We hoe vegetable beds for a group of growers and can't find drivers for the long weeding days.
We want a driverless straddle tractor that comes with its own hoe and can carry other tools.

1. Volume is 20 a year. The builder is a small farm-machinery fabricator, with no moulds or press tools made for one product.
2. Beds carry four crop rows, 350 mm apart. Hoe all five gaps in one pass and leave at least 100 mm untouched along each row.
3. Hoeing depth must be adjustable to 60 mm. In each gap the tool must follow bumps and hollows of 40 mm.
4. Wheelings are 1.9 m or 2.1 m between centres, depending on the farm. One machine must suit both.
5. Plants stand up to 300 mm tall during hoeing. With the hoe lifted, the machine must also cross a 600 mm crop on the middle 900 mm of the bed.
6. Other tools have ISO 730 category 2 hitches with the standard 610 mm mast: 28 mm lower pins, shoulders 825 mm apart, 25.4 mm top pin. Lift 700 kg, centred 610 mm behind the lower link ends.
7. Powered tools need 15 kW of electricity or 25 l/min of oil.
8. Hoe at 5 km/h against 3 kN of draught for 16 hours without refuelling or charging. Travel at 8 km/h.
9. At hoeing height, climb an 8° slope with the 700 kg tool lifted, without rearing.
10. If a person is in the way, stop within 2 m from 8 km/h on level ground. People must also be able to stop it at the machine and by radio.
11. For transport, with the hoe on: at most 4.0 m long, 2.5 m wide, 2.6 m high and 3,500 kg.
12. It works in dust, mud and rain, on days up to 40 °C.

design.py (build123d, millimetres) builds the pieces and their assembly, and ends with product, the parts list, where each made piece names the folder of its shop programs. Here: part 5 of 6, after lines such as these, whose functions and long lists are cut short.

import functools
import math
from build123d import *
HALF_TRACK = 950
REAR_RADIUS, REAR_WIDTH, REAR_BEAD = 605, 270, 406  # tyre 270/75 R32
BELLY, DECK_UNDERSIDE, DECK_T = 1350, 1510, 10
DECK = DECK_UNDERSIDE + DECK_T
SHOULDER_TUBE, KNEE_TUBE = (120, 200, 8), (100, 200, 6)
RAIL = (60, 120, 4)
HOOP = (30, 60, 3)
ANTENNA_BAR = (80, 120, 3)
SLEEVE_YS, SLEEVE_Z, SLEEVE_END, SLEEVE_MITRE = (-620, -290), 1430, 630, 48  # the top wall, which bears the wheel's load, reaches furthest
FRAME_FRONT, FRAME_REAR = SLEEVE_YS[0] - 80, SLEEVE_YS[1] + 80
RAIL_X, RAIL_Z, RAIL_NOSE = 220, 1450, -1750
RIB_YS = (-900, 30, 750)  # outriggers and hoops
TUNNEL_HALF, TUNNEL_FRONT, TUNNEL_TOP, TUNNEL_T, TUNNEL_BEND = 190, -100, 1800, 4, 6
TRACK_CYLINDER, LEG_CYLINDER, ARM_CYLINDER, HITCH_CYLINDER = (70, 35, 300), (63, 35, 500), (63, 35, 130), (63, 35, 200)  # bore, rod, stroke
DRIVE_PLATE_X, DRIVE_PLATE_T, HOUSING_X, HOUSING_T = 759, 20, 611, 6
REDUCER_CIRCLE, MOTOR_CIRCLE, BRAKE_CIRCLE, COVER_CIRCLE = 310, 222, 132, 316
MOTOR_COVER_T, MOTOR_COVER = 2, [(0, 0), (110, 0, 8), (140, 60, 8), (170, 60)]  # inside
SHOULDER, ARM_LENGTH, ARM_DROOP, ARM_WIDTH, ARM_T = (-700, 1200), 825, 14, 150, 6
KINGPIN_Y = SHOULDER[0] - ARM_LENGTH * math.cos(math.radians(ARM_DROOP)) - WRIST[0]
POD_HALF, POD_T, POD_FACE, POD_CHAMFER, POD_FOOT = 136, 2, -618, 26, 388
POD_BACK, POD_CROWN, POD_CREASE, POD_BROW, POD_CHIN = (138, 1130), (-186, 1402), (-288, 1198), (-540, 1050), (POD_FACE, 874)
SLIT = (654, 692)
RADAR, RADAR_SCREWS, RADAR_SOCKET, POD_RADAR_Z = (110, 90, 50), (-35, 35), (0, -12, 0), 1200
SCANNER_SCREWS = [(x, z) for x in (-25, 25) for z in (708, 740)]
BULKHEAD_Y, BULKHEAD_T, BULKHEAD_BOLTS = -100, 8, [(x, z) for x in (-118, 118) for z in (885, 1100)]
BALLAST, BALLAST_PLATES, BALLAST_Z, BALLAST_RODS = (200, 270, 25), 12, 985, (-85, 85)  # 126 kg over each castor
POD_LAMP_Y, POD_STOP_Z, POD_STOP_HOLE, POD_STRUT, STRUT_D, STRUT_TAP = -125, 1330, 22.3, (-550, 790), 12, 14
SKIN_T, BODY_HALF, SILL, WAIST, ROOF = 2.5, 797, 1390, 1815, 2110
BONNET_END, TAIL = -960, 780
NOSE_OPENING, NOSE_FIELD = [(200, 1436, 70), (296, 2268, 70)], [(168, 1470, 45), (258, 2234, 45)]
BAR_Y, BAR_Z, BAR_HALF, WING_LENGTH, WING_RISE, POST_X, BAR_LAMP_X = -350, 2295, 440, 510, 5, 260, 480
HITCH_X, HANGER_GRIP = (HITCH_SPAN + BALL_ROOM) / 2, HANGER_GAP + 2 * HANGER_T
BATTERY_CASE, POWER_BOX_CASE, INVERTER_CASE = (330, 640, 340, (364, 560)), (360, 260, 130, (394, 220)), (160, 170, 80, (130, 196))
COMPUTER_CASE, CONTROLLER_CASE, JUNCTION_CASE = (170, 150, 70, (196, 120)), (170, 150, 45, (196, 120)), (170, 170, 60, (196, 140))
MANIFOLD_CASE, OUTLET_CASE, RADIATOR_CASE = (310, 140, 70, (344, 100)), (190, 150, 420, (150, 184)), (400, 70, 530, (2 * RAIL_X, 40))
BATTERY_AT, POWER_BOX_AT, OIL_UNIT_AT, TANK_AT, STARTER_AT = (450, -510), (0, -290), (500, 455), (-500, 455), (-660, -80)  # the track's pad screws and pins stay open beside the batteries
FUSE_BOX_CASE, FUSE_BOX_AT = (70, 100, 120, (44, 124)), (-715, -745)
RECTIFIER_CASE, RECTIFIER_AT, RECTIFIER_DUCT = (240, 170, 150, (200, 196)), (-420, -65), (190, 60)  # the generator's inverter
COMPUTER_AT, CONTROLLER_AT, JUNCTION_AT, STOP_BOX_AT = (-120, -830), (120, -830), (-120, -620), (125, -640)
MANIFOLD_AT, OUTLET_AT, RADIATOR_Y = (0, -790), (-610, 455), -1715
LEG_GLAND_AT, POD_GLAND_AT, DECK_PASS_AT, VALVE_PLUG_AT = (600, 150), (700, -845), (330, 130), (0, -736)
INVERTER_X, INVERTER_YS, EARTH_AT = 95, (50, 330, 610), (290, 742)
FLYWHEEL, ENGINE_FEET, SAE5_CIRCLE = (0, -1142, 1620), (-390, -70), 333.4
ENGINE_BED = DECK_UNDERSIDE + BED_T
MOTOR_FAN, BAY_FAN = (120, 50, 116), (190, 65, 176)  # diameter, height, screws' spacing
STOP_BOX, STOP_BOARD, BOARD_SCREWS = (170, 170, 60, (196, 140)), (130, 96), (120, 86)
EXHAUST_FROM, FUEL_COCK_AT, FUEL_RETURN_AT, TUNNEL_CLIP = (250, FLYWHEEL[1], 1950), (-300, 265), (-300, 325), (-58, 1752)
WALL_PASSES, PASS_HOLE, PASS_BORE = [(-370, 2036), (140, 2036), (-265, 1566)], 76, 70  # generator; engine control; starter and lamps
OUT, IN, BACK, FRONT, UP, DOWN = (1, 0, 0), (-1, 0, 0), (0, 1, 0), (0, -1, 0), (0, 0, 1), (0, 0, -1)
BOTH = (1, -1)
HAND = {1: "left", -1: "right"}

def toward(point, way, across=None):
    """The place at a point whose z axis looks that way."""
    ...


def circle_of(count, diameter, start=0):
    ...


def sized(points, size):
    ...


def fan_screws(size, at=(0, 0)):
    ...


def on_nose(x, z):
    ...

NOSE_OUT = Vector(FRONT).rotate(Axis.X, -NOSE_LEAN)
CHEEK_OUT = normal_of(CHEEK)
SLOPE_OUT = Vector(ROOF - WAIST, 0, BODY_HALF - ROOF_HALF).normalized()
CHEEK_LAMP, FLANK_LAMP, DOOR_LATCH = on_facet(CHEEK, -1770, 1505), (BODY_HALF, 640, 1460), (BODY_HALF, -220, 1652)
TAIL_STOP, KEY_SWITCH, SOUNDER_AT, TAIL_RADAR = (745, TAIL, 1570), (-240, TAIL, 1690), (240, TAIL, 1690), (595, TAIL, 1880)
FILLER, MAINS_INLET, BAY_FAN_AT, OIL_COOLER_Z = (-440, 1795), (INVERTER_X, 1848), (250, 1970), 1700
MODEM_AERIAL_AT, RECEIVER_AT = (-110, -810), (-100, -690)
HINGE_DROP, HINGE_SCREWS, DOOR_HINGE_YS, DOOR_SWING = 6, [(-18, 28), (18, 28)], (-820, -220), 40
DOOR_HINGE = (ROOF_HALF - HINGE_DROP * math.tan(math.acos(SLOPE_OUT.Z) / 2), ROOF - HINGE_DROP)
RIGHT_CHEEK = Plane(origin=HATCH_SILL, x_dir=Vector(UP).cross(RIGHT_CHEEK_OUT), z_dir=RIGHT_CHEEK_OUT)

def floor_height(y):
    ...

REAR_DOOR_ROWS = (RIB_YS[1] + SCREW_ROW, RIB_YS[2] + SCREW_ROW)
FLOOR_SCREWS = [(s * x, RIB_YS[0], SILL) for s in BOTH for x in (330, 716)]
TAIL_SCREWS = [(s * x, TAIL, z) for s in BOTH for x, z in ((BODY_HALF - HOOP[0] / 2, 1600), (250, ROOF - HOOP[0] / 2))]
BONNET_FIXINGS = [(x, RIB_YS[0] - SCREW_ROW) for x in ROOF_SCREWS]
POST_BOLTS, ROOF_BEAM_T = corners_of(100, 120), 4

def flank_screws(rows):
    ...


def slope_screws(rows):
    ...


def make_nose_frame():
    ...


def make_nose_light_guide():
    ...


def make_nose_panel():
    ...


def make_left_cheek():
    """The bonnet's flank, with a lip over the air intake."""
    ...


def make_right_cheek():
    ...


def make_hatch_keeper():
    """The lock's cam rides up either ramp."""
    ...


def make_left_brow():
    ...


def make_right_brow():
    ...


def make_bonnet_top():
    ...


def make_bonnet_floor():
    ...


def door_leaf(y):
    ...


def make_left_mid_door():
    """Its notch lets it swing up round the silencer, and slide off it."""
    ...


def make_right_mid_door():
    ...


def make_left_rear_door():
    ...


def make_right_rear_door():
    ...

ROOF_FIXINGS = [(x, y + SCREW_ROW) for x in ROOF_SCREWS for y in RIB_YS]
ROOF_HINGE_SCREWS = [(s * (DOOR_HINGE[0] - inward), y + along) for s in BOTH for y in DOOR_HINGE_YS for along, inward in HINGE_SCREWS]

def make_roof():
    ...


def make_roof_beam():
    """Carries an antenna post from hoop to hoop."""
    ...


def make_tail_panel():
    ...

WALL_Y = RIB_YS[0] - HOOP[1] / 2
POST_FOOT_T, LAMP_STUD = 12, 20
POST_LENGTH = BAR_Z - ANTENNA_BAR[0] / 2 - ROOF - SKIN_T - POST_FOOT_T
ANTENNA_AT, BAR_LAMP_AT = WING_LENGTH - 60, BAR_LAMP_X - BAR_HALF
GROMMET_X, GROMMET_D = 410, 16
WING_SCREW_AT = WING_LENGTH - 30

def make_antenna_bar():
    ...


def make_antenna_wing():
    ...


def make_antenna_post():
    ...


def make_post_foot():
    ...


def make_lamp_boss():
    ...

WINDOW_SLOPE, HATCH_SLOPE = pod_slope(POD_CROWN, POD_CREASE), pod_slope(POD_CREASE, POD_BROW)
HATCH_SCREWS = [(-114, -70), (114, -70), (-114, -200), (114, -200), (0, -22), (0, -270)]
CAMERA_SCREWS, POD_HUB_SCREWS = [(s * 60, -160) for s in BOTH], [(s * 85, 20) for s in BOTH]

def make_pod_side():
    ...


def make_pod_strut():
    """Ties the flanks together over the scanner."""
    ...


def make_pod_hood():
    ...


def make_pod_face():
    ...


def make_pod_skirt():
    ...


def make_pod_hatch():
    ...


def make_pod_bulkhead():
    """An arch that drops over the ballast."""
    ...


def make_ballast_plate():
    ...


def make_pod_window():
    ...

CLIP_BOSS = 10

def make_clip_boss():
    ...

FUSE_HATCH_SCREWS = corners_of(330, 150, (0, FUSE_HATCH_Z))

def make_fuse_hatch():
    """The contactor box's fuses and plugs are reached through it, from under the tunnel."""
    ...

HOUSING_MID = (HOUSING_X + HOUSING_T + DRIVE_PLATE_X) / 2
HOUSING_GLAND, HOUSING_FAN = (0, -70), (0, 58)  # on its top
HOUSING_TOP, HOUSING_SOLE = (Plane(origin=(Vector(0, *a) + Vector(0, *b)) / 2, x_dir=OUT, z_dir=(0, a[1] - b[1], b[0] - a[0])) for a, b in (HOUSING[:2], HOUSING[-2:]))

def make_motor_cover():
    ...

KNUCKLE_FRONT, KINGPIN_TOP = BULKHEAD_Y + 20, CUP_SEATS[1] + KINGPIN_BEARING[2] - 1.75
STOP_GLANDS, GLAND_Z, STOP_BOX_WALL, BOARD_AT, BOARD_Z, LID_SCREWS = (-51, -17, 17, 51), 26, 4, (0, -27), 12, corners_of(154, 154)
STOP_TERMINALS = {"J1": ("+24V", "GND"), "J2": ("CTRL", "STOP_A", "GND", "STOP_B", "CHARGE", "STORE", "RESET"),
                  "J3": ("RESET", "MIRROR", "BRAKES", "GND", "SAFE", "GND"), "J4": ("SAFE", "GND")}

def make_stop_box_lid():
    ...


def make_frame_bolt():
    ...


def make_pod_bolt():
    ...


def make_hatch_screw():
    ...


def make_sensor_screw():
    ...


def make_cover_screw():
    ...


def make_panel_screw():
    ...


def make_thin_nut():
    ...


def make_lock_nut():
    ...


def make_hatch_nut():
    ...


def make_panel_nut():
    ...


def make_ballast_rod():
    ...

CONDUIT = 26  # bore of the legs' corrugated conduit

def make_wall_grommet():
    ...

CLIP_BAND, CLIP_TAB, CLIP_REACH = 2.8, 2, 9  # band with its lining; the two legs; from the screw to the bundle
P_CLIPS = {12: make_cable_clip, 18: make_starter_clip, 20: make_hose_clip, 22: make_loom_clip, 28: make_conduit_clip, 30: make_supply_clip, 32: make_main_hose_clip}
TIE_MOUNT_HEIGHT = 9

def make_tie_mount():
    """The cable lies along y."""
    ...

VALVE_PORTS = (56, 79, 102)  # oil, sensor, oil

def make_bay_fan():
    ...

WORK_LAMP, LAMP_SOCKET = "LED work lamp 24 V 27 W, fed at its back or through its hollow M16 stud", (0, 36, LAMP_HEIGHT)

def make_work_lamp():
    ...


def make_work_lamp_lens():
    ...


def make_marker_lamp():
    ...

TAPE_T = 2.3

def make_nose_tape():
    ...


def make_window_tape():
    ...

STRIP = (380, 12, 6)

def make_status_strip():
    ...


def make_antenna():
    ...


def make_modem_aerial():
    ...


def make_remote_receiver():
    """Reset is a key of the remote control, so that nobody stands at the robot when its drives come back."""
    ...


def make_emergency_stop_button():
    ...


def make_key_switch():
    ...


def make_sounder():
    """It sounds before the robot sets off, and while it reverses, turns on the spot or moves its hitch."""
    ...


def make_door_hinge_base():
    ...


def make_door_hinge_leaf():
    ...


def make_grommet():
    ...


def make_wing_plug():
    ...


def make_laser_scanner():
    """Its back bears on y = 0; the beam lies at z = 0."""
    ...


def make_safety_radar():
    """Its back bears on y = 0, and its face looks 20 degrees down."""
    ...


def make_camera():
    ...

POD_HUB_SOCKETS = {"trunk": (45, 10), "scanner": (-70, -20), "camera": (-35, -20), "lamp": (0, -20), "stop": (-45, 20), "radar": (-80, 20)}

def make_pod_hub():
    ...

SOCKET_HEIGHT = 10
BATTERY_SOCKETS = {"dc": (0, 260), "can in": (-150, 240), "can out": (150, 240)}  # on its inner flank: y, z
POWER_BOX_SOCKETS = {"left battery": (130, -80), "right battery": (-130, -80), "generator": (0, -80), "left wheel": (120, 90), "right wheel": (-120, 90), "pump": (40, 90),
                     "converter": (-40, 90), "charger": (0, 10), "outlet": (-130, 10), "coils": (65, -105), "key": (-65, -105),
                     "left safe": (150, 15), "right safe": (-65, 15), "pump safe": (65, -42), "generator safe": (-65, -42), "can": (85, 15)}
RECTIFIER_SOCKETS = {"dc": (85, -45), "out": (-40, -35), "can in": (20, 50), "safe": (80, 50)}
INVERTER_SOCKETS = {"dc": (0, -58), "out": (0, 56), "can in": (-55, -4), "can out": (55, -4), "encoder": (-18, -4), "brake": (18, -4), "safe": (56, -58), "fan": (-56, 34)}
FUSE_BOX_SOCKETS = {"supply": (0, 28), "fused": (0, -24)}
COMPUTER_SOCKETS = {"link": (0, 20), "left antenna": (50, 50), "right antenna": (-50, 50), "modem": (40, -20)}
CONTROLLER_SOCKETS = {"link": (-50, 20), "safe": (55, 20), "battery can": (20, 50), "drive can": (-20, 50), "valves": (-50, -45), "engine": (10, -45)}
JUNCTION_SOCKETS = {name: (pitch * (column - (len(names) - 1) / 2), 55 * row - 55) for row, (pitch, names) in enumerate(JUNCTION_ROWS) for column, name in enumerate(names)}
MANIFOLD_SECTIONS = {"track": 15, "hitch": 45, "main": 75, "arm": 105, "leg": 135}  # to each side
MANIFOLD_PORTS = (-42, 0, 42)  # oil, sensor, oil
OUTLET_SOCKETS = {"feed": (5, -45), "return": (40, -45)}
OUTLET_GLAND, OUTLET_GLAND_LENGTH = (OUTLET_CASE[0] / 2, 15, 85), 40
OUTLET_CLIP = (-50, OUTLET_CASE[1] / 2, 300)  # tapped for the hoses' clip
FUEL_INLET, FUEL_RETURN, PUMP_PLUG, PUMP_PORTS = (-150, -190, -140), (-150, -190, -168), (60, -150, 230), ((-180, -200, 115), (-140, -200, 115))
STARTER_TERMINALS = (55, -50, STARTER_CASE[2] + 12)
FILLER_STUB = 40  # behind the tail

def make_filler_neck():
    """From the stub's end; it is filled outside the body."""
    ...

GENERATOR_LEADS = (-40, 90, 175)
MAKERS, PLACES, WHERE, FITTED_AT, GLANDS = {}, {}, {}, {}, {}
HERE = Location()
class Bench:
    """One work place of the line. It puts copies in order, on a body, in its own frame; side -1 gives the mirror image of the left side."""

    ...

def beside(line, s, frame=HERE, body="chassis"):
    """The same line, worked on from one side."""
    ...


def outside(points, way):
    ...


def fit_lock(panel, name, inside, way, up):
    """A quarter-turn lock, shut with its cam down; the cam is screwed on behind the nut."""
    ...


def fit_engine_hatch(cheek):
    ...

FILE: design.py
def build_bonnet():
    bench = Bench("bonnet", "chassis")
    nose = bench.put(make_nose_frame)
    floor, top = bench.put(make_bonnet_floor, HERE, DOWN, weld=nose), bench.put(make_bonnet_top, weld=nose)
    for s, make_cheek, make_brow in ((1, make_left_cheek, make_left_brow), (-1, make_right_cheek, make_right_brow)):
        cheek = bench.put(make_cheek, HERE, (s, 0, 0), weld=[nose, floor])
        bench.put(make_brow, HERE, (s * 0.8, 0, 0.6), weld=[nose, top, cheek])
    frame, inward = beside(bench, 1, RIGHT_CHEEK.location), tuple(-NOSE_OUT)
    frame.put(make_hatch_keeper, Pos(0, -6, 0), [(0, 0, -5), (0, 100, 0), (0, 0, 100)], weld=cheek)
    under, sill = nose, NOSE_OPENING[0][1] - 20
    for make, depth in ((make_nose_tape, 0), (make_nose_light_guide, TAPE_T), (make_nose_tape, TAPE_T + 4), (make_nose_panel, 2 * TAPE_T + 4)):  # swung up from behind
        under = bench.put(make, Pos(-NOSE_OUT * depth), [(0, 200, 60), (0, 1000, 0)], glue=under)
        bench.steps[-1]["turn"] = {"at": bench.point(Vector(on_nose(0, sill)) - NOSE_OUT * (depth - 1)), "axis": list(IN), "angle": 55}
    bench.put(make_status_strip, toward(on_nose(0, sill - STRIP[1] / 2), inward), [tuple(-NOSE_OUT * 20), (0, 1000, 100)], glue=nose)
    for s in BOTH:
        beside(bench, s).in_panel([make_marker_lamp], make_thin_nut, CHEEK_LAMP, tuple(CHEEK_OUT), SKIN_T)
    fit_engine_hatch(frame)
    return bench


WING = Pos(BAR_HALF, BAR_Y, BAR_Z) * Rot(0, -WING_RISE, 0)
GROMMET_AT = (GROMMET_X, BAR_Y - ANTENNA_BAR[1] / 2, BAR_Z)


def build_roof():
    bench, half = Bench("roof", "chassis"), ANTENNA_BAR[0] / 2
    bar = bench.put(make_antenna_bar, toward((-BAR_HALF, BAR_Y, BAR_Z), OUT))
    wings = {}
    for s in BOTH:
        side, tip = beside(bench, s), beside(bench, s, WING)
        wings[s] = tip.put(make_antenna_wing, toward((0, 0, 0), OUT) * Rot(0, 0, 90 - 90 * s), OUT, weld=bar)
        tip.put(make_lamp_boss, Pos(BAR_LAMP_AT, 0, -half - LAMP_STUD / 2), DOWN, weld=wings[s])
        post = side.put(make_antenna_post, Pos(POST_X, BAR_Y, BAR_Z - half - POST_LENGTH), DOWN, weld=bar)
        side.put(make_post_foot, Pos(POST_X, BAR_Y, ROOF + SKIN_T + POST_FOOT_T / 2), DOWN, weld=post)
    for s in BOTH:
        tip, seat = beside(bench, s, WING), toward((BAR_LAMP_AT, 0, -half - LAMP_STUD), DOWN)
        tip.step([tip.copy(make_work_lamp, seat), tip.copy(make_work_lamp_lens, seat)], DOWN)
        tip.in_panel([make_antenna], make_thin_nut, (ANTENNA_AT, 0, half - ANTENNA_BAR[2]), UP, ANTENNA_BAR[2])
        tip.put(make_wing_plug, toward((WING_LENGTH, 0, 0), OUT), OUT, press=wings[s])
        for k in BOTH:
            tip.fasten(make_sensor_screw, [(WING_SCREW_AT, k * ANTENNA_BAR[1] / 2, 0)], (0, k, 0))
        beside(bench, s).put(make_grommet, toward(GROMMET_AT, FRONT), FRONT, press=bar)
    sheet = Bench("stiffened roof", "chassis")
    sheet.put_all(make_roof_beam, [Pos(s * POST_X, 0, ROOF - ROOF_BEAM_T) for s in BOTH], DOWN, weld=sheet.put(make_roof, Pos(0, 0, ROOF + SKIN_T / 2)))
    for make, at in ((make_modem_aerial, MODEM_AERIAL_AT), (make_remote_receiver, RECEIVER_AT)):
        sheet.in_panel([make], make_thin_nut, (*at, ROOF), UP, SKIN_T)
    bench.take(sheet, DOWN)
    bench.fasten(make_frame_bolt, [(s * POST_X + x, BAR_Y + y, ROOF - ROOF_BEAM_T) for s in BOTH for x, y in POST_BOLTS], DOWN)
    return bench


def fit_radar(bench, inside, thickness):
    bench.put(make_safety_radar, Pos(inside) * Pos(0, thickness, 0), BACK)
    bench.fasten(make_sensor_screw, [Vector(inside) + (x, 0, 0) for x in RADAR_SCREWS], FRONT)


def fit_pod(line, s):
    spot = Pos(s * HALF_TRACK, KINGPIN_Y, 0)
    bench, flank = Bench(f"{HAND[s]} pod", f"{HAND[s]} knuckle", spot), POD_HALF + POD_T / 2
    first = bench.put(make_pod_side, Pos(-flank, 0, 0))
    skins = [bench.put(make_pod_bulkhead, Pos(0, BULKHEAD_Y - BULKHEAD_T / 2, 0), OUT, weld=first), bench.put(make_pod_hood, HERE, OUT, weld=first), bench.put(make_pod_skirt, HERE, FRONT, weld=first)]
    skins.append(bench.put(make_pod_face, HERE, FRONT, weld=[first, skins[1]]))
    bench.put(make_pod_side, Pos(flank, 0, 0), OUT, weld=skins)
    bench.put_all(make_hatch_nut, [toward(HATCH_SLOPE.from_local_coords(p), -HATCH_SLOPE.z_dir) for p in HATCH_SCREWS], -HATCH_SLOPE.z_dir, press=skins[1])
    tape = bench.put(make_window_tape, WINDOW_SLOPE.location, -WINDOW_SLOPE.z_dir, glue=skins[1])
    bench.put(make_pod_window, WINDOW_SLOPE.offset(-TAPE_T).location, -WINDOW_SLOPE.z_dir, glue=tape)
    bench.in_panel([make_emergency_stop_button], make_panel_nut, (0, POD_BACK[0], POD_STOP_Z), BACK, POD_T)
    fit_radar(bench, (0, POD_BACK[0], POD_RADAR_Z), POD_T)
    bench.put(make_laser_scanner, Pos(0, POD_FACE, sum(SLIT) / 2), DOWN)
    bench.fasten(make_sensor_screw, [(x, POD_FACE - POD_T, z) for x, z in SCANNER_SCREWS], FRONT)
    for make, screws in ((make_camera, CAMERA_SCREWS), (make_pod_hub, POD_HUB_SCREWS)):
        bench.put(make, Pos(0, screws[0][1], POD_CROWN[1]), DOWN)
        bench.fasten(make_sensor_screw, sized(screws, POD_CROWN[1] + POD_T), UP)
    bench.in_panel([make_work_lamp, make_work_lamp_lens], make_thin_nut, (0, POD_LAMP_Y, POD_CROWN[1]), UP, POD_T)
    bench.put(make_pod_strut, toward((0, *POD_STRUT), OUT), BACK)
    for k in BOTH:
        bench.fasten(make_cover_screw, [(k * (POD_HALF + POD_T), *POD_STRUT)], (k, 0, 0))
    knuckle = beside(line, 1, spot, bench.body)
    knuckle.fasten(make_ballast_rod, [(0, KNUCKLE_FRONT, BALLAST_Z + z) for z in BALLAST_RODS], FRONT)
    for k in range(BALLAST_PLATES):
        knuckle.put(make_ballast_plate, Pos(0, BULKHEAD_Y - (k + 0.5) * BALLAST[2], BALLAST_Z), FRONT, travel=340)
    knuckle.fasten(make_lock_nut, [(0, BULKHEAD_Y - BALLAST_PLATES * BALLAST[2], BALLAST_Z + z) for z in BALLAST_RODS], FRONT)
    line.take(bench, UP, 800)
    knuckle.fasten(make_pod_bolt, [(x, KNUCKLE_FRONT, z) for x, z in BULKHEAD_BOLTS], BACK)


def fit_mid_door(line, s, make):
    """It is lowered onto the hoops with its cam behind the keeper; the roof then goes on over its hinges."""
    door = Bench(f"{HAND[s]} mid door", f"{HAND[s]} door")
    door.put(make)
    panel = beside(door, s, body=door.body)
    for y in DOOR_HINGE_YS:
        at = (DOOR_HINGE[0], y, DOOR_HINGE[1])
        unit = panel.step([panel.copy(make_door_hinge_base, toward(at, UP, BACK), "chassis"), panel.copy(make_door_hinge_leaf, door_leaf(y))], DOWN)
        panel.put_all(make_sensor_screw, [door_leaf(y) * Pos(*p, HINGE_DROP + SKIN_T) for p in HINGE_SCREWS], tuple(SLOPE_OUT))
    unlocked = fit_lock(panel, f"{HAND[s]} door lock", DOOR_LATCH, OUT, UP)
    panel.joint(door.body, "hinge", "chassis", at, (0, -s, 0), (0, DOOR_SWING), holds_by=unit, after=unlocked)
    beside(line, s).take(door, [(0, 0, 30), (4, 0, 0), (0, 0, 280), (400, 0, 0)])


def fit_rear_door(line, s, make):
    door, side = Bench(make.title.lower(), "chassis"), beside(line, s)
    door.put(make)
    beside(door, s).in_panel([make_marker_lamp], make_thin_nut, FLANK_LAMP, OUT, SKIN_T)
    side.take(door, [tuple(SLOPE_OUT * 20), (400, 0, 0)])
    side.fasten(make_panel_screw, outside(flank_screws(REAR_DOOR_ROWS), OUT), OUT)
    side.fasten(make_panel_screw, outside(slope_screws(REAR_DOOR_ROWS), SLOPE_OUT), tuple(SLOPE_OUT))

def fit_covers(line):
    """Lids, hatches and doors close over the harnesses."""
    box = beside(line, 1, Pos(*STOP_BOX_AT, DECK + STOP_BOX[2]))
    box.put(make_stop_box_lid)
    box.fasten(make_hatch_screw, sized(LID_SCREWS, 3), UP)
    line.put(make_fuse_hatch, Pos(0, TUNNEL_FRONT + SKIN_T / 2, DECK), BACK)
    line.fasten(make_panel_screw, [(x, TUNNEL_FRONT + SKIN_T, DECK + z) for x, z in FUSE_HATCH_SCREWS], BACK)
    line.take(build_bonnet(), [(0, -60, 0), (0, -1340, floor_height(-1340) - floor_height(0))])
    line.fasten(make_panel_screw, outside(FLOOR_SCREWS, DOWN), DOWN)
    line.fasten(make_panel_screw, sized(BONNET_FIXINGS, ROOF + SKIN_T), UP)
    tail = Bench("tail", "chassis")
    panel = tail.put(make_tail_panel, Pos(0, TAIL + SKIN_T / 2, 0))
    for s in BOTH:
        side = beside(tail, s)
        side.in_panel([make_emergency_stop_button], make_panel_nut, TAIL_STOP, BACK, SKIN_T)
        fit_radar(side, TAIL_RADAR, SKIN_T)
        side.put(make_bay_fan, toward((BAY_FAN_AT[0], TAIL + SKIN_T, BAY_FAN_AT[1]), BACK), BACK)
        side.fasten(make_sensor_screw, [(x, TAIL, z) for x, z in fan_screws(BAY_FAN, BAY_FAN_AT)], FRONT)
    for make, at in ((make_key_switch, KEY_SWITCH), (make_sounder, SOUNDER_AT)):
        tail.in_panel([make], make_panel_nut, at, BACK, SKIN_T)
    tail.put(make_wall_grommet, toward((FILLER[0], TAIL + SKIN_T / 2, FILLER[1]), BACK), BACK, snap=panel)
    line.take(tail, BACK)
    line.fasten(make_panel_screw, outside(TAIL_SCREWS, BACK), BACK)
    line.put(make_filler_neck, Pos(FILLER[0], TAIL + FILLER_STUB, FILLER[1]), BACK, clamp="Fuel tank-1")
    for s, make in ((1, make_left_mid_door), (-1, make_right_mid_door)):
        fit_mid_door(line, s, make)
    line.take(build_roof(), UP)
    line.fasten(make_panel_screw, sized(ROOF_FIXINGS, ROOF + SKIN_T), UP)
    line.fasten(make_sensor_screw, sized(ROOF_HINGE_SCREWS, ROOF + SKIN_T), UP)
    for s in BOTH:
        leg = beside(line, s, Pos(HOUSING_X, 0, REAR_RADIUS), f"{HAND[s]} leg")
        leg.put(make_motor_cover, toward((-MOTOR_COVER[-1][1], 0, 0), OUT), [(-63, 0, 0), (0, 900, 0)])
        leg.put_all(make_cover_screw, [toward((-MOTOR_COVER_T, *p), IN) for p in circle_of(4, COVER_CIRCLE, 45)], [(-75, 0, 0), (0, 900, 0)])
        hatch = beside(line, 1, Pos(s * HALF_TRACK, KINGPIN_Y, 0) * HATCH_SLOPE.offset(POD_T).location, f"{HAND[s]} knuckle")
        hatch.put(make_pod_hatch)
        hatch.fasten(make_hatch_screw, sized(HATCH_SCREWS, POD_T), UP)
    for s, make in ((1, make_left_rear_door), (-1, make_right_rear_door)):
        fit_rear_door(line, s, make)


# ---------------------------------------------------------------- Cables and hoses

LOOMS, TIE_STEPS, BOSS_STEPS = [], [], []
PLUG_LENGTH = {"SB175": 55, "SB50": 32, "heavy-duty": 60, "M23": 64, "M12": 40, "M8": 30, "Deutsch": 26, "SMA": 14}
UNITS = {"Power box": (POWER_BOX_CASE, POWER_BOX_SOCKETS), "Navigation computer": (COMPUTER_CASE, COMPUTER_SOCKETS), "Motion controller": (CONTROLLER_CASE, CONTROLLER_SOCKETS),
         "Junction box": (JUNCTION_CASE, JUNCTION_SOCKETS), "Implement outlet": (OUTLET_CASE, OUTLET_SOCKETS), "Generator inverter": (RECTIFIER_CASE, RECTIFIER_SOCKETS),
         "Fuse box": (FUSE_BOX_CASE, FUSE_BOX_SOCKETS), **dict.fromkeys(("Inverter", "Converter", "Charger"), (INVERTER_CASE, INVERTER_SOCKETS))}
POWER_BOX, COMPUTER, CONTROLLER, JUNCTION, OUTLET, GENERATOR_INVERTER, FUSE_BOX, ENGINE, MANIFOLD = (f"{unit}-1" for unit in (*list(UNITS)[:7], "Diesel engine", "Valve manifold"))
WHEEL_INVERTER, PUMP_INVERTER = {1: "Inverter-1", -1: "Inverter-2"}, "Inverter-3"
HOOP_UNDERSIDE, BATTERY_TOP, TUNNEL_FLANK, TAIL_LOOM_Z = ROOF - HOOP[0], DECK + BATTERY_CASE[2], TUNNEL_HALF + TUNNEL_T, 1610
PHASE_PLUG = {"by": "heavy-duty 3", "amps": 200, "mm2": 50}
POWER_SLEEVE = "orange sleeve"  # a second insulation where 96 V pairs cross the control cables
SUPPLY_PLUG, KEY_PLUG = {"by": "Deutsch 2", "amps": 25, "mm2": 6}, "M12 power 4"  # DTP and S-coded: no 24 V plug fits a 96 V socket
# An SB housing mates only with one of its own colour, so no load can be plugged in ahead of the contactors
SB_KEYS = {"source": "brown", "wheel": "blue", "pump": "green", "outlet": "grey", "converter": "red", "charger": "brown"}
STOP_LOOP = ("A_IN", "A_OUT", "B_IN", "B_OUT")
FUSED_CIRCUITS = [("BOARD", 8.5), ("COMPUTER", 2), ("CONTROLLER", 2), ("POD_L", 1.8), ("POD_R", 1.8), ("TAIL_L", 1.9), ("TAIL_R", 1.8), ("LAMPS", 3.3), ("RADIO", 0.2), *[("0V", 7.8)] * 3]
CORE_COLOURS = ("brown", "white", "blue", "black", "grey", "pink", "green", "yellow", "red", "violet", "orange", "red-blue")


def nth(title, s, before=0):
    """The left or right one of a pair of copies."""
    return f"{title}-{before + (1 if s > 0 else 2)}"


class Loom:
    """One harness, laid from its source outward. Side -1 gives the mirror image of the points."""

    def __init__(self, name, across, after="Silencer-1", side=1):
        self.across, self.side, self.nodes = across, side, {}
        self.entry = {"name": name, "after": after, "ends": {}, "holds": {}, "runs": [], "wires": [], "cables": []}
        LOOMS.append(self)

    def vector(self, p):
        x, y, z = p
        return Vector(self.side * x, y, z)

    def node(self, kind, name, at, way, length=0, **words):
        self.nodes[name] = (at + way * length, way, way if kind == "ends" else -way)
        self.entry[kind][name] = {**words, "at": [round(v, 2) for v in at], "out" if kind == "ends" else "along": [round(v, 4) for v in way]}
        return name

    def end(self, name, copy, at, out, by, row=None, **words):
        """A plug or terminal at a point of a copy, in the piece's own frame."""
        plane = Plane(WHERE[copy])
        way, across = (plane.from_local_coords(v) - plane.origin for v in (out, row or (BACK if out[0] else OUT)))
        return self.node("ends", name, plane.from_local_coords(at), way, PLUG_LENGTH.get(by.split()[0], 0), on=copy, by=by, row=[round(v, 4) for v in across], **words)

    def socket(self, name, copy, socket, by, key=None, **words):
        words["keyed"] = f"{SB_KEYS[key]} keyed housing" if key else "numbered sleeve"
        if copy.startswith("Traction battery"):
            return self.end(name, copy, (-BATTERY_CASE[0] / 2 - SOCKET_HEIGHT, *BATTERY_SOCKETS[socket]), IN, by, **words)
        size, sockets = UNITS[copy.rpartition("-")[0]]
        return self.end(name, copy, (*sockets[socket], size[2] + SOCKET_HEIGHT), UP, by, **words)

    def inline(self, name, at, out, by, mate):
        return self.node("ends", name, at, Vector(out), PLUG_LENGTH[by.split()[0]], by=by, mates=mate, row=list(OUT), body="chassis")

    def hold(self, at, along, **words):
        return self.node("holds", f"h{len(self.entry['holds']) + 1}", self.vector(at), self.vector(along).normalized(), **words)

    def tie(self, host, at, normal, along, path=None, across=None):
        """A cable tie on a mount, which is bonded to a face of the host."""
        home, out = FITTED_AT[host], self.vector(normal).normalized()
        mount = Bench("ties", home.body).copy(make_tie_mount, toward(self.vector(at), out, self.vector(along).cross(out)), glue=host)
        step = {"put": [mount], **({"path": path} if path else {"from": [round(v, 6) for v in out], "travel": 15})}
        (home.steps if home.name.endswith(("pod", "bonnet", "roof")) else TIE_STEPS).append(step)
        return self.hold(Vector(at) + Vector(normal).normalized() * (TIE_MOUNT_HEIGHT + (across or self.across) / 2), along, tie=mount)

    def screwed_clip(self, d, screw, normal, along, hand=1):
        """A P-clip for a bundle of that size, on a tapped hole of the chassis; screw and normal aren't mirrored."""
        bench, out = Bench("clips", "chassis"), Vector(normal)
        seat = toward(screw, out, self.vector(along).cross(out) * hand)
        names = [bench.copy(P_CLIPS[d], seat), bench.copy(make_cover_screw, seat * Pos(0, 0, CLIP_TAB))]
        way = {"from": list(out), "travel": 15}
        if seat.position.Z > WAIST and out.Z < 0:
            way = {"path": [[0, 0, -45], [0, 100, 0], [0, 0, 300]]}
        elif seat.position.Z > DECK and seat.position.Y < RIB_YS[0] + HOOP[1] and out.Z > 0:  # on the deck under the front hoop
            way = {"path": [[0, 0, 440], [0, 100, 0], [0, 0, 300]]}
        TIE_STEPS.extend({"put": [name], **way} for name in names)
        return self.hold(self.vector((seat * Pos(d / 2 + CLIP_REACH, 0, d / 2 + CLIP_BAND)).position), along, by=names[0])

    def clip(self, d, host, at, normal, along, hand=1):
        """A P-clip that holds the bundle over that point, on a boss which is welded to the host; hand: the side of its screw."""
        out = self.vector(normal)
        foot = self.vector(at) - self.vector(along).cross(out).normalized() * hand * (d / 2 + CLIP_REACH)
        BOSS_STEPS.append({"put": [Bench("clips", "chassis").copy(make_clip_boss, toward(foot, out), weld=host)], "from": list(out), "travel": 15})
        return self.screwed_clip(d, foot + out * CLIP_BOSS, out, along, hand)

    def run(self, *via, lead=None, cover=None):
        """Leads the bundle from node to node round the corners between them, and cuts each stretch to that length."""
        marks, lead = [k for k, v in enumerate(via) if isinstance(v, str)], lead or 30 + 2.5 * self.across
        way = [via[0]]
        for i, j in zip(marks, marks[1:]):
            (start, leaving, _), (end, _, arriving) = self.nodes[via[i]], self.nodes[via[j]]
            corners = [start + leaving * lead, *map(self.vector, via[i + 1:j]), end + arriving * lead]
            knots = [start, *((a + b) / 2 for a, b in zip(corners, corners[1:])), end]
            path = Wire([Bezier(a, corner, b) for a, corner, b in zip(knots, corners, knots[1:])])
            count = 3 + int(path.length // 120)
            way += [round(path.length), *([round(v) for v in path @ (k / count)] for k in range(1, count)), via[j]]
        self.entry["runs"].append({"via": way, "cover": cover} if cover else way)
        return self

    def wire(self, net, a, b, size, amps):
        self.entry["wires"].append([net, a, b, size, amps])

    def wires(self, a, b, size, amps, nets, colours):
        for k, (net, colour) in enumerate(zip(nets, colours), 1):
            self.wire(net, f"{a}.{k}", f"{b}.{k}", f"{size} {colour}", amps)
        return self

    def pair(self, mm2, amps, volts=96):
        return self.wires("a", "b", f"{mm2} mm2 silicone", amps, (f"+{volts}V", "0V"), ("orange" if volts > 60 else "red", "black"))

    def phases(self, mm2, amps):
        return self.wires("a", "b", f"{mm2} mm2 silicone", amps, "UVW", ["orange"] * 3)

    def cable(self, kind, d, amps=0, a="a", b="b", nets=(), first=1):
        cores = [[net, str(first - 1 + k), str(k), colour, amps[k - 1] if isinstance(amps, list) else amps] for k, (net, colour) in enumerate(zip(nets, CORE_COLOURS), 1)]
        self.entry["cables"].append({"kind": f"black {kind}", "colour": "black", "d": d, "from": a, "to": b, **({"cores": cores} if cores else {"amps": amps} if amps else {})})
        return self


def under_hoop(loom, k, x, along, clip=None):
    spot = (f"Hoop-{k + 1}", (x, RIB_YS[k], HOOP_UNDERSIDE), DOWN, along)
    return loom.clip(clip, *spot) if clip else loom.tie(*spot)


def through_wall(k, side=1):
    """Two corners that lead a bundle forward through a grommet of the bulkhead."""
    x, z = WALL_PASSES[k]
    return [(side * x, WALL_Y + y, z) for y in (45, -45)]


def on_battery(loom, x, y, along):
    """A tie on the right pack's lid."""
    return loom.tie(nth("Traction battery", -1), (x, y, BATTERY_TOP), UP, along)


def wire_traction():
    enable = ("BRAKES", "GND")
    for s in BOTH:
        w = Loom(f"{HAND[s]} battery", 18, side=s)
        w.run(w.socket("a", nth("Traction battery", s), "dc", "SB175 2", "source"), (130, -470, 1800), w.socket("b", POWER_BOX, f"{HAND[s]} battery", "SB175 2", "source")).pair(35, 120)
        w = Loom(f"{HAND[s]} wheel supply", 16, side=s)
        w.run(w.socket("a", POWER_BOX, f"{HAND[s]} wheel", "SB175 2", "wheel"), (115, -170, 2030), w.socket("b", WHEEL_INVERTER[s], "dc", "SB175 2", "wheel"), cover="conduit 20").pair(25, 90)
        w = Loom(f"{HAND[s]} brake supply", 6, side=s)
        w.run(w.socket("a", POWER_BOX, f"{HAND[s]} safe", "M12 4"), (105 + 50 * s, -150, 1980), w.socket("b", WHEEL_INVERTER[s], "safe", "M12 4"), lead=60).cable("2x0.75 cable", 5.6, 2.2, nets=enable)
    w = Loom("pump enable", 6)
    w.run(w.socket("a", POWER_BOX, "pump safe", "M12 4"), (85, -280, 2040), under_hoop(w, 1, 125, BACK), (150, 230, 2050), w.socket("b", PUMP_INVERTER, "safe", "M12 4"), lead=60).cable("2x0.75 cable", 5.6, 0.05, nets=enable)
    w = Loom("generator enable", 6)
    w.run(w.socket("a", POWER_BOX, "generator safe", "M12 4"), (-200, -330, 1830), w.tie(nth("Traction battery", -1), (BATTERY_CASE[0] / 2 - BATTERY_AT[0], -250, 1820), OUT, BACK), (-290, -40, 1830),
          w.socket("b", GENERATOR_INVERTER, "safe", "M12 4"), lead=50).cable("2x0.75 cable", 5.6, 0.05, nets=enable)
    for name, unit, across, x, plug, mm2, amps in (("pump", PUMP_INVERTER, 20, 46, "SB175 2", 35, 115), ("converter", "Converter-1", 12, -44, "SB50 2", 6, 7), ("charger", "Charger-1", 12, 0, "SB50 2", 6, 16)):
        w = Loom(f"{name} supply", across)
        bow, lead = ((-180, 1940), 60) if name == "charger" else ((-200, 2050), 90)  # the charger's pair is cut too short to sag onto the tunnel's edge
        w.run(w.socket("a", POWER_BOX, name, plug, name), (x, *bow), under_hoop(w, 1, x, BACK, across), w.socket("b", unit, "dc", plug, name), lead=lead, cover=POWER_SLEEVE).pair(mm2, amps)
    w = Loom("mains earth", 5)
    w.run(w.end("a", "Charger-1", (*INVERTER_SOCKETS["out"], INVERTER_CASE[2] + SOCKET_HEIGHT), UP, "lead"), (215, 720, 1900), w.tie("Tunnel-1", (TUNNEL_FLANK, EARTH_AT[1], 1720), OUT, DOWN), (205, EARTH_AT[1], 1560),
          w.end("b", "Earth screw-1", (0, 0, -1), IN, "ring M6", UP), lead=30).wires("a", "b", "4 mm2", 0, ["PE"], ["green-yellow"])
    w = Loom("generator output", 20)
    w.run(w.socket("a", GENERATOR_INVERTER, "dc", "SB175 2", "source"), (-290, -170, 1960), (-60, -350, 1970), w.socket("b", POWER_BOX, "generator", "SB175 2", "source")).pair(50, 156)
    w = Loom("generator phases", 25)
    w.run(w.end("a", "Generator-1", GENERATOR_LEADS, IN, "lead", pitch=14), (-330, -1070, 1860), w.clip(28, "Hoop-1", (WALL_PASSES[0][0], RIB_YS[0], HOOP_UNDERSIDE), DOWN, BACK),
          w.screwed_clip(28, (-BATTERY_AT[0], BATTERY_AT[1], BATTERY_TOP), UP, BACK), (-450, -200, 1910), w.socket("b", GENERATOR_INVERTER, "out", **PHASE_PLUG, fitted_in_place=True), lead=130).phases(50, 142)
    w = Loom("pump phases", 21)
    w.run(w.socket("a", PUMP_INVERTER, "out", **PHASE_PLUG), (330, 350, 2010), w.end("b", "Hydraulic power unit-1", PUMP_PLUG, UP, **PHASE_PLUG)).phases(35, 101)
    w = Loom("implement supply", 29, side=-1)
    w.run(w.socket("a", POWER_BOX, "outlet", "SB175 2", "outlet", mm2=70), w.screwed_clip(30, (-TUNNEL_FLANK, *TUNNEL_CLIP), IN, (0, 1, -0.4)), (335, 130, 1660), (340, 130, 1500), (345, 140, 1370),
          (330, 400, 1390), w.end("b", OUTLET, Vector(OUTLET_GLAND) + (OUTLET_GLAND_LENGTH, 0, 0), OUT, "lead"), lead=125)
    w.cable("2x70 silicone cable", 29, 156, nets=("+96V", "0V"))


def wire_leg(s):
    w, inverter = Loom(f"{HAND[s]} leg", 21, side=s), WHEEL_INVERTER[s]
    top = Plane(Pos(HOUSING_MID, 0, REAR_RADIUS) * HOUSING_TOP.location * Pos(HOUSING_GLAND))
    fork, split = under_hoop(w, 1, 300, OUT, 22), w.hold(top.from_local_coords((0, 0, -45)), -top.z_dir)
    w.run(w.socket("a", inverter, "out", **PHASE_PLUG, fitted_in_place=True), fork, lead=60)
    for name, plug in (("encoder", "M12 8"), ("brake", "M12 4"), ("fan", "M8 3")):
        w.run(w.socket(f"{name} in", inverter, name, plug), fork, lead=70)
    deck, gland = w.hold((*LEG_GLAND_AT, DECK_UNDERSIDE - 30), DOWN, by=GLANDS[f"{HAND[s]} deck"]), w.hold(top.from_local_coords((0, 0, 34)), -top.z_dir, by=GLANDS[f"{HAND[s]} leg"])
    w.run(fork, (LEG_GLAND_AT[0] - 20, LEG_GLAND_AT[1], 1840), deck, cover="braid")
    w.run(deck, (610, 350, 1220), (640, 340, 930), (665, 120, 930), (680, 10, 1070), gland, lead=140, cover=f"conduit {CONDUIT}")  # the bow lies behind the leg, above its housing
    w.run(gland, split, lead=15)
    w.run(split, w.end("b", nth("Wheel motor stator", s), (30 * s, 106, 70), (s, 0, 0), "screw", UP, pitch=14), lead=60).phases(25, 81)
    w.run(split, (640, -80, REAR_RADIUS + 110), w.end("brake", nth("Wheel brake", s), (0, 75, 36), (s, 0.4, 0), "screw", UP, pitch=5), lead=30)
    past_brake = [[3 * s, 0, 0], [0, 46, -26], [-100 * s, 0, 0], [0, 900, 0]]
    rim = w.tie(nth("Housing plate", s), (HOUSING_X + HOUSING_T, -140, REAR_RADIUS + 80), OUT, (0, 1, -2), past_brake, across=6)  # holds the encoder's cable off the rim of the opening
    w.run(split, rim, (595, -100, REAR_RADIUS + 20), w.end("encoder", nth("Wheel encoder", s), (28 * s, 0, 12), (s, 0, 0), "lead"), lead=35)
    w.cable("6x0.25 screened robot cable", 6, 0.1, "encoder in", "encoder").cable("2x0.75 robot cable", 5.6, 1.7, "brake in", "brake", ("BRAKE", "0V"))
    w.run(split, (715, -110, REAR_RADIUS + 150), (705, -40, REAR_RADIUS + 150), w.end("fan", nth("Motor fan", s), (0, 0, 4), DOWN, "lead"), lead=45).cable("2x0.25 robot cable", 4.2, 0.5, "fan in", "fan", ("FAN", "0V"))


def wire_controls():
    w = Loom("24 V supply", 9)
    w.run(w.socket("a", "Converter-1", "out", **SUPPLY_PLUG), (-190, 250, 2060), under_hoop(w, 1, -190, FRONT), *(on_battery(w, -540, y, FRONT) for y in (-300, -620)), (-700, -715, 1850),
          w.socket("b", FUSE_BOX, "supply", **SUPPLY_PLUG), lead=90).pair(6, 25, 24)
    w = Loom("24 V circuits", 13)
    w.run(w.socket("a", FUSE_BOX, "fused", "Deutsch 12"), (-680, -780, 1860), *(on_battery(w, x, -785, OUT) for x in (-560, -330)), (-160, -620, 1880), w.socket("b", JUNCTION, "supply", "Deutsch 12", row=BACK))
    w.cable("12x1.5 cable", 12.9, [amps for _, amps in FUSED_CIRCUITS], nets=[net for net, _ in FUSED_CIRCUITS])
    for name, unit in (("computer", COMPUTER), ("controller", CONTROLLER)):
        w = Loom(f"{name} link", 7)
        w.run(w.socket("a", JUNCTION, name, "M12 8"), w.socket("b", unit, "link", "M12 8"), lead=70).cable("8x0.5 screened twisted-pair cable", 7, 2)
    leads = ((JUNCTION, "board", "Deutsch 2", 1.5, 8.5, [(20, -470, 1690)]), (JUNCTION, "stop loop", "M12 8", 0.34, 0.1, [(80, -460, 1700)]),
             (POWER_BOX, "coils", "Deutsch 6", 0.5, 4.5, [(120, -470, 1750)]), (CONTROLLER, "safe", "M12 4", 0.75, 3, [(220, -460, 1640), (240, -640, 1680)]))
    for (ref, nets), x, (unit, socket, plug, mm2, amps, corners) in zip(STOP_TERMINALS.items(), STOP_GLANDS, leads):
        w = Loom(f"stop board {ref}", 7)
        gland = w.hold((STOP_BOX_AT[0] + x, STOP_BOX_AT[1] + STOP_BOX[1] / 2 + 12, DECK + GLAND_Z), BACK, by=f"Box gland-{ref[1]}")
        w.entry["ends"]["a"] = {"board": "Stop board-1", "ref": ref, "out": list(BACK)}
        w.entry["runs"].append(["a", 77, gland])
        w.run(gland, *corners, w.socket("b", unit, socket, plug), lead=65).cable(f"{len(nets)}x{mm2} cable", 6.9, amps, nets=nets)
    w = Loom("modem", 5, "@roof")
    w.run(w.socket("a", COMPUTER, "modem", "SMA"), (-60, -830, 1850), w.end("b", "Modem aerial-1", (0, 0, -14), DOWN, "lead"), lead=90).cable("coax", 5)
    w = Loom("remote control", 7, "@roof")
    w.run(w.socket("a", JUNCTION, "receiver", "M12 12", fitted_in_place=True), (-90, -680, 1850), w.end("b", "Remote receiver-1", (0, 0, -14), DOWN, "lead"), lead=90)
    w.cable("12x0.25 screened twisted-pair cable", 7.4, 0.2, nets=("+24V", "0V", *STOP_LOOP, "CAN_H", "CAN_L", *STOP_TERMINALS["J2"][4:]))
    w = Loom("valve bus", 7)
    w.run(w.socket("a", CONTROLLER, "valves", "M12 5"), (0, -760, 1680), w.end("b", MANIFOLD, (0, MANIFOLD_AT[1] - VALVE_PLUG_AT[1], 0), DOWN, "M12 5"), lead=70).cable("CAN cable", 7, 1.5)
    left, right = (nth("Traction battery", s) for s in BOTH)
    hops = [(CONTROLLER, "battery can", left, "can in", [(130, -740, 1750)]), (left, "can out", right, "can in", [(60, -430, 1850), (-60, -430, 1850)]),
            (CONTROLLER, "drive can", WHEEL_INVERTER[1], "can out", [(100, -700, 1950), (160, -200, 2060)]),
            (WHEEL_INVERTER[1], "can in", WHEEL_INVERTER[-1], "can in", []), (WHEEL_INVERTER[-1], "can out", PUMP_INVERTER, "can in", []),
            (PUMP_INVERTER, "can out", POWER_BOX, "can", [(185, 150, 2030), (185, -120, 2010), (100, -250, 1850)])]
    for k, (source, outlet, target, inlet, corners) in enumerate(hops, 1):
        w = Loom(f"CAN {k}", 7)
        w.run(w.socket("a", source, outlet, "M12 5"), *corners, w.socket("b", target, inlet, "M12 5"), lead=70).cable("CAN cable", 7, 2)
    w = Loom("generator CAN", 7)
    w.run(w.socket("a", right, "can out", "M12 5"), (-200, -690, 1900), *(on_battery(w, -360, y, BACK) for y in (-560, -270)), (-390, -50, 1870), w.socket("b", GENERATOR_INVERTER, "can in", "M12 5"), lead=80).cable("CAN cable", 7, 2)


def wire_engine():
    w = Loom("engine control", 11)
    w.run(w.socket("a", CONTROLLER, "engine", "M23 12"), (140, -780, 1900), under_hoop(w, 0, WALL_PASSES[1][0], FRONT, 12), (60, -1140, 2130), w.end("b", ENGINE, (0, -130, 365), UP, "M23 12"), lead=75).cable("12x1 cable", 11, 3)
    w = Loom("starter", 16, side=-1)
    w.run(w.end("a", "Starter battery-1", STARTER_TERMINALS, OUT, "screw", pitch=24), w.tie(nth("Traction battery", -1), (400, BATTERY_AT[1] + BATTERY_CASE[1] / 2, 1730), BACK, IN), (238, -250, 1545),
          *(w.clip(18, "Deck-1", (x, y, DECK), UP, FRONT, hand) for x, y, hand in ((238, -495, 1), (244, -866, -1))), through_wall(2, -1)[1], (330, -1130, 1600),
          w.end("b", ENGINE, (-207, -130, 20), IN, "screw", pitch=24)).pair(25, 40, 12)
    w = Loom("fuel lines", 19, side=-1)
    clips = [w.clip(20, "Rear rail-2", (RAIL_X - 10, 60, SILL), DOWN, FRONT), *(w.clip(20, f"Track sleeve-{k + 1}", (x, SLEEVE_YS[k], BELLY), DOWN, FRONT) for k, x in ((1, 205), (0, 190))),
             w.clip(20, "Front rail-2", (RAIL_X - RAIL[0] / 2, -960, RAIL_Z - 15), IN, FRONT)]  # under the deck, clear of the electrics
    w.run(*clips, lead=100)
    for name, at, stub, port, d in (("feed", FUEL_COCK_AT, 50, FUEL_INLET, 11), ("return", FUEL_RETURN_AT, 30, FUEL_RETURN, 9)):
        w.run(w.end(f"tank {name}", "Fuel tank-1", Vector(at) - Vector(*TANK_AT, stub), DOWN, "fitting"), (-at[0] - 20, at[1] - 80, SILL - 35), clips[0], lead=70)
        w.run(clips[-1], w.end(f"engine {name}", ENGINE, port, BACK, "fitting"), lead=100).cable("fuel hose", d, 0, f"tank {name}", f"engine {name}")
    w = Loom("fan", 7)
    w.run(w.end("a", ENGINE, (-90, -395, 190), IN, **SUPPLY_PLUG), (-300, -1590, 1720), w.end("b", "Radiator-1", (-RADIATOR_CASE[0] / 2, 5, 170), IN, **SUPPLY_PLUG), lead=90).cable("2x4 cable", 9.8, 20, nets=("FAN", "0V"))
    for name, s, at, z in (("top hose", 1, (75, -300, 315), 440), ("bottom hose", -1, (-135, -300, -20), 90)):
        w = Loom(name, 25, side=s)
        w.run(w.end("a", ENGINE, at, (s, 0, 0), "fitting"), (330, FLYWHEEL[1] + at[1], ENGINE_BED + z), w.end("b", "Radiator-1", (s * RADIATOR_CASE[0] / 2, 0, z), (s, 0, 0), "fitting"), lead=130).cable("coolant hose", 25)


def lamp_end(loom, name, copy, **words):
    return loom.end(name, copy, (0, 0, -14), DOWN, "Deutsch 2", **words)


def wire_lamps():
    twin, lamp = ("2x0.5 cable", 5), ("LAMP", "0V")
    w, rise = Loom("nose lamps", 10, "@bonnet"), floor_height(0) - floor_height(-1)

    def on_floor(x, y, along):
        return w.tie("Bonnet floor-1", (x, y, floor_height(y)), (0, -rise, 1), (along[0], along[1], rise * along[1]), [[0, 0, 100], [0, 1000, 0]])

    ties = [on_floor(-272, -1480, FRONT), on_floor(0, -1640, OUT)]
    feed, coupling = Loom("nose feed", 7), Vector(-340, -1200, 1545)  # the bonnet is unplugged through the engine hatch
    feed.run(feed.socket("a", JUNCTION, "nose", "Deutsch 6"), (-230, -780, 1700), *(Vector(p) + (-10, 0, 15) for p in through_wall(2)), feed.tie("Front rail-2", (-RAIL_X - RAIL[0] / 2, -1060, 1490), IN, FRONT),
             feed.inline("b", coupling, BACK, "Deutsch 6", "nose lamps.a")).cable("6x0.5 cable", 6.7, 0.3, nets=lamp * 3)
    w.run(w.inline("a", coupling, FRONT, "Deutsch 6", "nose feed.b"), *ties)
    w.run(ties[0], (-265, -1690, 1440), lamp_end(w, "right", nth("Marker lamp", -1)), lead=30).cable(*twin, 0.3, "a", "right", lamp)
    w.run(ties[1], (270, -1640, 1370), (265, -1700, 1450), lamp_end(w, "left", nth("Marker lamp", 1)), lead=30).cable(*twin, 0.3, "a", "left", lamp, 3)
    w.run(ties[1], (240, -1700, 1368), (245, -1790, 1385), (255, -1880, 1440), w.end("strip", "Status strip-1", (STRIP[0] / 2, 0, STRIP[2] / 2), OUT, "lead"), lead=30).cable(*twin, 0.3, "a", "strip", lamp, 5)
    for s in BOTH:
        w = Loom(f"{HAND[s]} tail", 12, "@tail", s)
        ties = [w.tie("Tunnel-1", (TUNNEL_FLANK, y, TAIL_LOOM_Z), OUT, BACK) for y in (10, 290, 570)]
        w.run(w.socket("a", JUNCTION, f"{HAND[s]} tail", "Deutsch 18", row=BACK), (200, -470, 1690), w.tie(POWER_BOX, (POWER_BOX_CASE[0] / 2, POWER_BOX_AT[1], TAIL_LOOM_Z), OUT, BACK), *ties, cover="ties")
        edge = [w.tie("Deck-1", (x, y, DECK), UP, along) for x, y, along in ((440, 80, OUT), (660, 80, OUT), (773, 270, BACK), (773, 520, BACK))]
        w.run(ties[0], (260, 60, 1570), *edge, w.end("stop", nth("Emergency stop button", s, 2), (0, 0, -36), DOWN, "M12 4")).cable("4x0.34 cable", 5.2, 0.1, "a", "stop", STOP_LOOP)
        w.run(edge[-1], (760, 620, 1780), (660, 600, 1880), w.end("radar", nth("Safety radar", s, 2), RADAR_SOCKET, FRONT, "M12 8"))
        w.cable("6x0.34 cable", 6, 0.2, "a", "radar", ("+24V", "0V", *(f"RADAR_{net}" for net in STOP_LOOP)), 9)  # the junction box puts button and radar in series
        w.run(ties[2], (250, 670, 1800), w.end("fan", nth("Bay fan", s), (0, 0, 4), DOWN, "lead"), lead=60).cable(*twin, 1.3, "a", "fan", ("FAN", "0V"), 7)
        w.run(ties[0], (315, 160, 1620), (315, 160, 1500), (315, 160, 1450), *(w.tie("Deck-1", (x, y, DECK_UNDERSIDE), DOWN, along) for x, y, along in ((360, 320, BACK), (540, FLANK_LAMP[1], OUT))),
              lamp_end(w, "lamp", nth("Marker lamp", s, 2), after=f"@{HAND[s]} rear door")).cable(*twin, 0.3, "a", "lamp", lamp, 5)
        if s > 0:
            w.run(ties[2], w.end("sounder", "Sounder-1", (0, 0, -36), DOWN, "M12 4")).cable(*twin, 0.1, "a", "sounder", ("HORN", "0V"), 15)
        else:
            w.run(w.socket("relay", POWER_BOX, "key", KEY_PLUG), (150, -470, 1720), "h4").run(ties[2], w.end("key", "Key switch-1", (0, 0, -36), DOWN, KEY_PLUG))
            w.cable("2x0.75 cable", 5.6, 0.1, "relay", "key", ("+96V", "KEY"))

        w = Loom(f"{HAND[s]} antenna bar", 9, "@roof", s)
        tie, post = w.tie(nth("Roof beam", s), (POST_X - 10, BAR_Y - 190, ROOF - ROOF_BEAM_T), DOWN, BACK), w.hold((POST_X + 60, BAR_Y, BAR_Z + 10), OUT)
        w.run(w.socket("a", JUNCTION, f"{HAND[s]} lamp", "M12 4", fitted_in_place=True), (170, -680, 1980), tie)
        w.run(w.socket("receiver", COMPUTER, f"{HAND[s]} antenna", "SMA", fitted_in_place=True), (170, -760, 1980), tie)
        w.run(tie, (POST_X, BAR_Y - 70, ROOF - 60), (POST_X, BAR_Y, ROOF - 50), (POST_X, BAR_Y, BAR_Z - 70), post, lead=60)
        w.run(post, w.hold(GROMMET_AT, FRONT, by=nth("Grommet", s)), w.end("b", nth("Work lamp", s, 2), LAMP_SOCKET, BACK, "Deutsch 2", fitted_in_place=True), lead=45)
        w.cable(*twin, 1.2, nets=lamp)
        w.run(post, (BAR_HALF, BAR_Y + 25, BAR_Z + 10), (760, BAR_Y, BAR_Z + 10), w.end("antenna", nth("Antenna", s), (0, 0, -14), DOWN, "lead")).cable("coax", 5, 0, "receiver", "antenna")


def wire_pod(s):
    hub, pod = nth("Pod hub", s), f"@{HAND[s]} pod"

    def at_hub(loom, name, socket, by):
        return loom.end(name, hub, (*POD_HUB_SOCKETS[socket], -40), DOWN, by, keyed="numbered sleeve")

    w, arm = Loom(f"{HAND[s]} pod trunk", 7, side=s), Plane(Pos(HALF_TRACK, *SHOULDER) * Rot(ARM_DROOP, 0, 0))
    w.run(w.socket("a", JUNCTION, f"{HAND[s]} pod", "M12 8", fitted_in_place=True), (200, -740, 1700), *(w.tie("Deck-1", (x, POD_GLAND_AT[1] - 40, DECK), UP, OUT, [[0, 0, 60], [0, 40, 0], [0, 0, 700]]) for x in (330, 490)), (650, POD_GLAND_AT[1] - 10, 1640),
          w.hold((*POD_GLAND_AT, DECK_UNDERSIDE - 12), DOWN, by=GLANDS[f"{HAND[s]} pod"]), lead=70)
    w.run("h3", (600, -860, 1320), (670, -845, 1180), w.tie(nth("Shoulder tube", s), (820, SHOULDER[0] - SHOULDER_TUBE[1] / 2, 1300), FRONT, OUT), (HALF_TRACK + 40, -830, 1305),
          *(w.tie(f"Arm web-{2 - s}", arm.from_local_coords((0, y, 50)), arm.z_dir, -arm.y_dir) for y in (-375, -600)), (HALF_TRACK, KINGPIN_Y + 150, 1070), (HALF_TRACK + s * 30, KINGPIN_Y - 20, 1100),
          at_hub(w, "b", "trunk", "M12 8"), lead=60)
    w.cable("8x0.34 screened twisted-pair robot cable", 6.8, 1.8, nets=("+24V", "0V", *STOP_LOOP, "ETH+", "ETH-"))
    for name, copy, at, out in (("lamp", "Work lamp", (0, 0, -LAMP_STUD), DOWN), ("stop", "Emergency stop button", (0, 0, -36), DOWN), ("camera", "Camera", (-35, 0, -100), DOWN)):
        w = Loom(f"{HAND[s]} pod {name}", 5, pod)
        corners = [(s * HALF_TRACK + x, KINGPIN_Y + y, z) for x, y, z in ((20, 30, 1230), (40, -20, 1290))] if name == "stop" else []
        w.run(at_hub(w, "a", name, "M12 4"), *corners, w.end("b", nth(copy, s), at, out, "M12 4"), lead=60).cable("4x0.34 screened cable" if name == "camera" else "4x0.34 cable", 5, 1.2)
    w = Loom(f"{HAND[s]} pod radar", 5, pod)
    w.run(at_hub(w, "a", "radar", "M12 8"), (s * HALF_TRACK - 60, KINGPIN_Y - 20, POD_RADAR_Z), w.end("b", nth("Safety radar", s), RADAR_SOCKET, FRONT, "M12 8"), lead=60).cable("8x0.25 screened cable", 5, 0.2)
    w, flank = Loom(f"{HAND[s]} pod scanner", 5, pod), s * HALF_TRACK - POD_HALF
    ties = [w.tie(f"Pod side-{2 - s}", (flank, KINGPIN_Y + y, z), OUT, along) for y, z, along in ((-190, 1170, (0, -1, -0.5)), (-450, 980, (0, -1, -0.8)))]
    w.run(at_hub(w, "a", "scanner", "M12 8"), *ties, w.end("b", nth("Laser scanner", s), (0, 40, 84), UP, "M12 8"), lead=70).cable("8x0.25 screened cable", 5, 0.2)

def pipe_oil():
    def section(loom, name, ports, first_tie):
        """Joins the lines from a section of the manifold at their first tie. The legs' sections lie so near theirs that the hoses take one even bow."""
        for end, y in ports.items():
            lead = (50 if end == "pull" else 35) if name == "leg" else max(loom.across * 3.5, 55)
            loom.run(loom.end(end, MANIFOLD, (loom.side * MANIFOLD_SECTIONS[name], y, MANIFOLD_CASE[2] + SOCKET_HEIGHT), UP, "fitting" if y else "lead"), first_tie, lead=lead)

    def under_sleeve(loom, k, x, d=20, y=0):
        return loom.clip(d, f"Track sleeve-{k + 1}", (x, SLEEVE_YS[k] + y, BELLY), DOWN, BACK)

    def under_rail(loom, y):
        return loom.clip(20, nth("Front rail", loom.side), (RAIL_X, y, SILL), DOWN, OUT)

    for s in BOTH:
        for name in ("track", "hitch", "leg", "arm"):
            w, size = Loom(f"{HAND[s]} {name} cylinder", 18 if name in ("hitch", "leg") else 11, side=s), {"track": TRACK_CYLINDER, "hitch": HITCH_CYLINDER, "leg": LEG_CYLINDER, "arm": ARM_CYLINDER}[name]
            valve = -size[0] / 2 - 19
            ports = [((0, valve - 10, z), FRONT) if name in ("hitch", "leg") else ((-17 * s, valve, z), (-s, 0, 0)) for z in VALVE_PORTS]
            if name == "track":
                ties, slack = [under_sleeve(w, 0, 72, y=y) for y in (-20, 30)], []
            elif name == "hitch":
                hanger = w.clip(20, f"Hitch hanger-{3 - s}", (HITCH_X - HANGER_GRIP / 2, -290, 940), IN, DOWN)
                ties, slack = [under_sleeve(w, 0, 130), under_sleeve(w, 1, 130), (250, -180, 1300), hanger], [(360, -170, 780)]
            elif name == "leg":
                ties, slack = [under_rail(w, -760), w.clip(20, "Track sleeve-1", (440, FRAME_FRONT, 1380), FRONT, (1, 0, -1), -s)], [(510, -760, 1220), (570, -740, 1040), (690, -640, 1100)]
            else:
                ties, slack = [under_rail(w, -810), w.clip(20, f"Outrigger-{1 if s > 0 else 4}", (440, RIB_YS[0] + RAIL[0] / 2, SILL + 12), BACK, (1, 0, -0.4), -s)], [(540, -830, 1250), (520, -780, 900), (760, -675, 900)]
            section(w, name, dict(zip(("push", "sensor", "pull"), MANIFOLD_PORTS)), ties[0])
            w.run(*ties, lead=15 if name == "track" else None)
            for end, port in zip(("cap", "encoder", "rod"), ports):
                w.run(ties[-1], *slack, w.end(end, nth(f"{name.capitalize()} cylinder barrel", s), *port, "M8 4" if end == "encoder" else "fitting"), lead=70)
            w.cable("hydraulic hose", 10, 0, "push", "cap").cable("hydraulic hose", 10, 0, "pull", "rod").cable("4x0.25 screened robot cable", 5, 0.1, "sensor", "encoder")
        w = Loom("pump lines" if s > 0 else "implement oil", 27, side=s)
        ties = [under_sleeve(w, k, 320, 32) for k in range(2)]
        section(w, "main", {"feed": MANIFOLD_PORTS[0], "return": MANIFOLD_PORTS[2]}, ties[0])
        if s > 0:
            fork = w.hold((DECK_PASS_AT[0], DECK_PASS_AT[1] - 15, DECK + 15), UP)
            w.run(*ties, (325, 110, 1320), fork)
            ends = [w.end(f"{end} port", "Hydraulic power unit-1", at, FRONT, "fitting") for end, at in zip(("feed", "return"), PUMP_PORTS)]
        else:
            fork = w.screwed_clip(32, (WHERE[OUTLET] * Pos(OUTLET_CLIP)).position, FRONT, DOWN)
            w.run(*ties, w.clip(32, "Outrigger-5", (400, RIB_YS[1], SILL), DOWN, (0.3, 1, 0)), (490, 290, 1410), (685, 355, 1420), fork)
            ends = [w.socket(f"{end} port", OUTLET, end, "fitting") for end in ("feed", "return")]
        for end in ends:
            w.run(fork, *([] if s > 0 else [(640, 430, 870)]), end, lead=80 if s > 0 else 150).cable("hydraulic hose", 16, 0, end.split()[0], end)
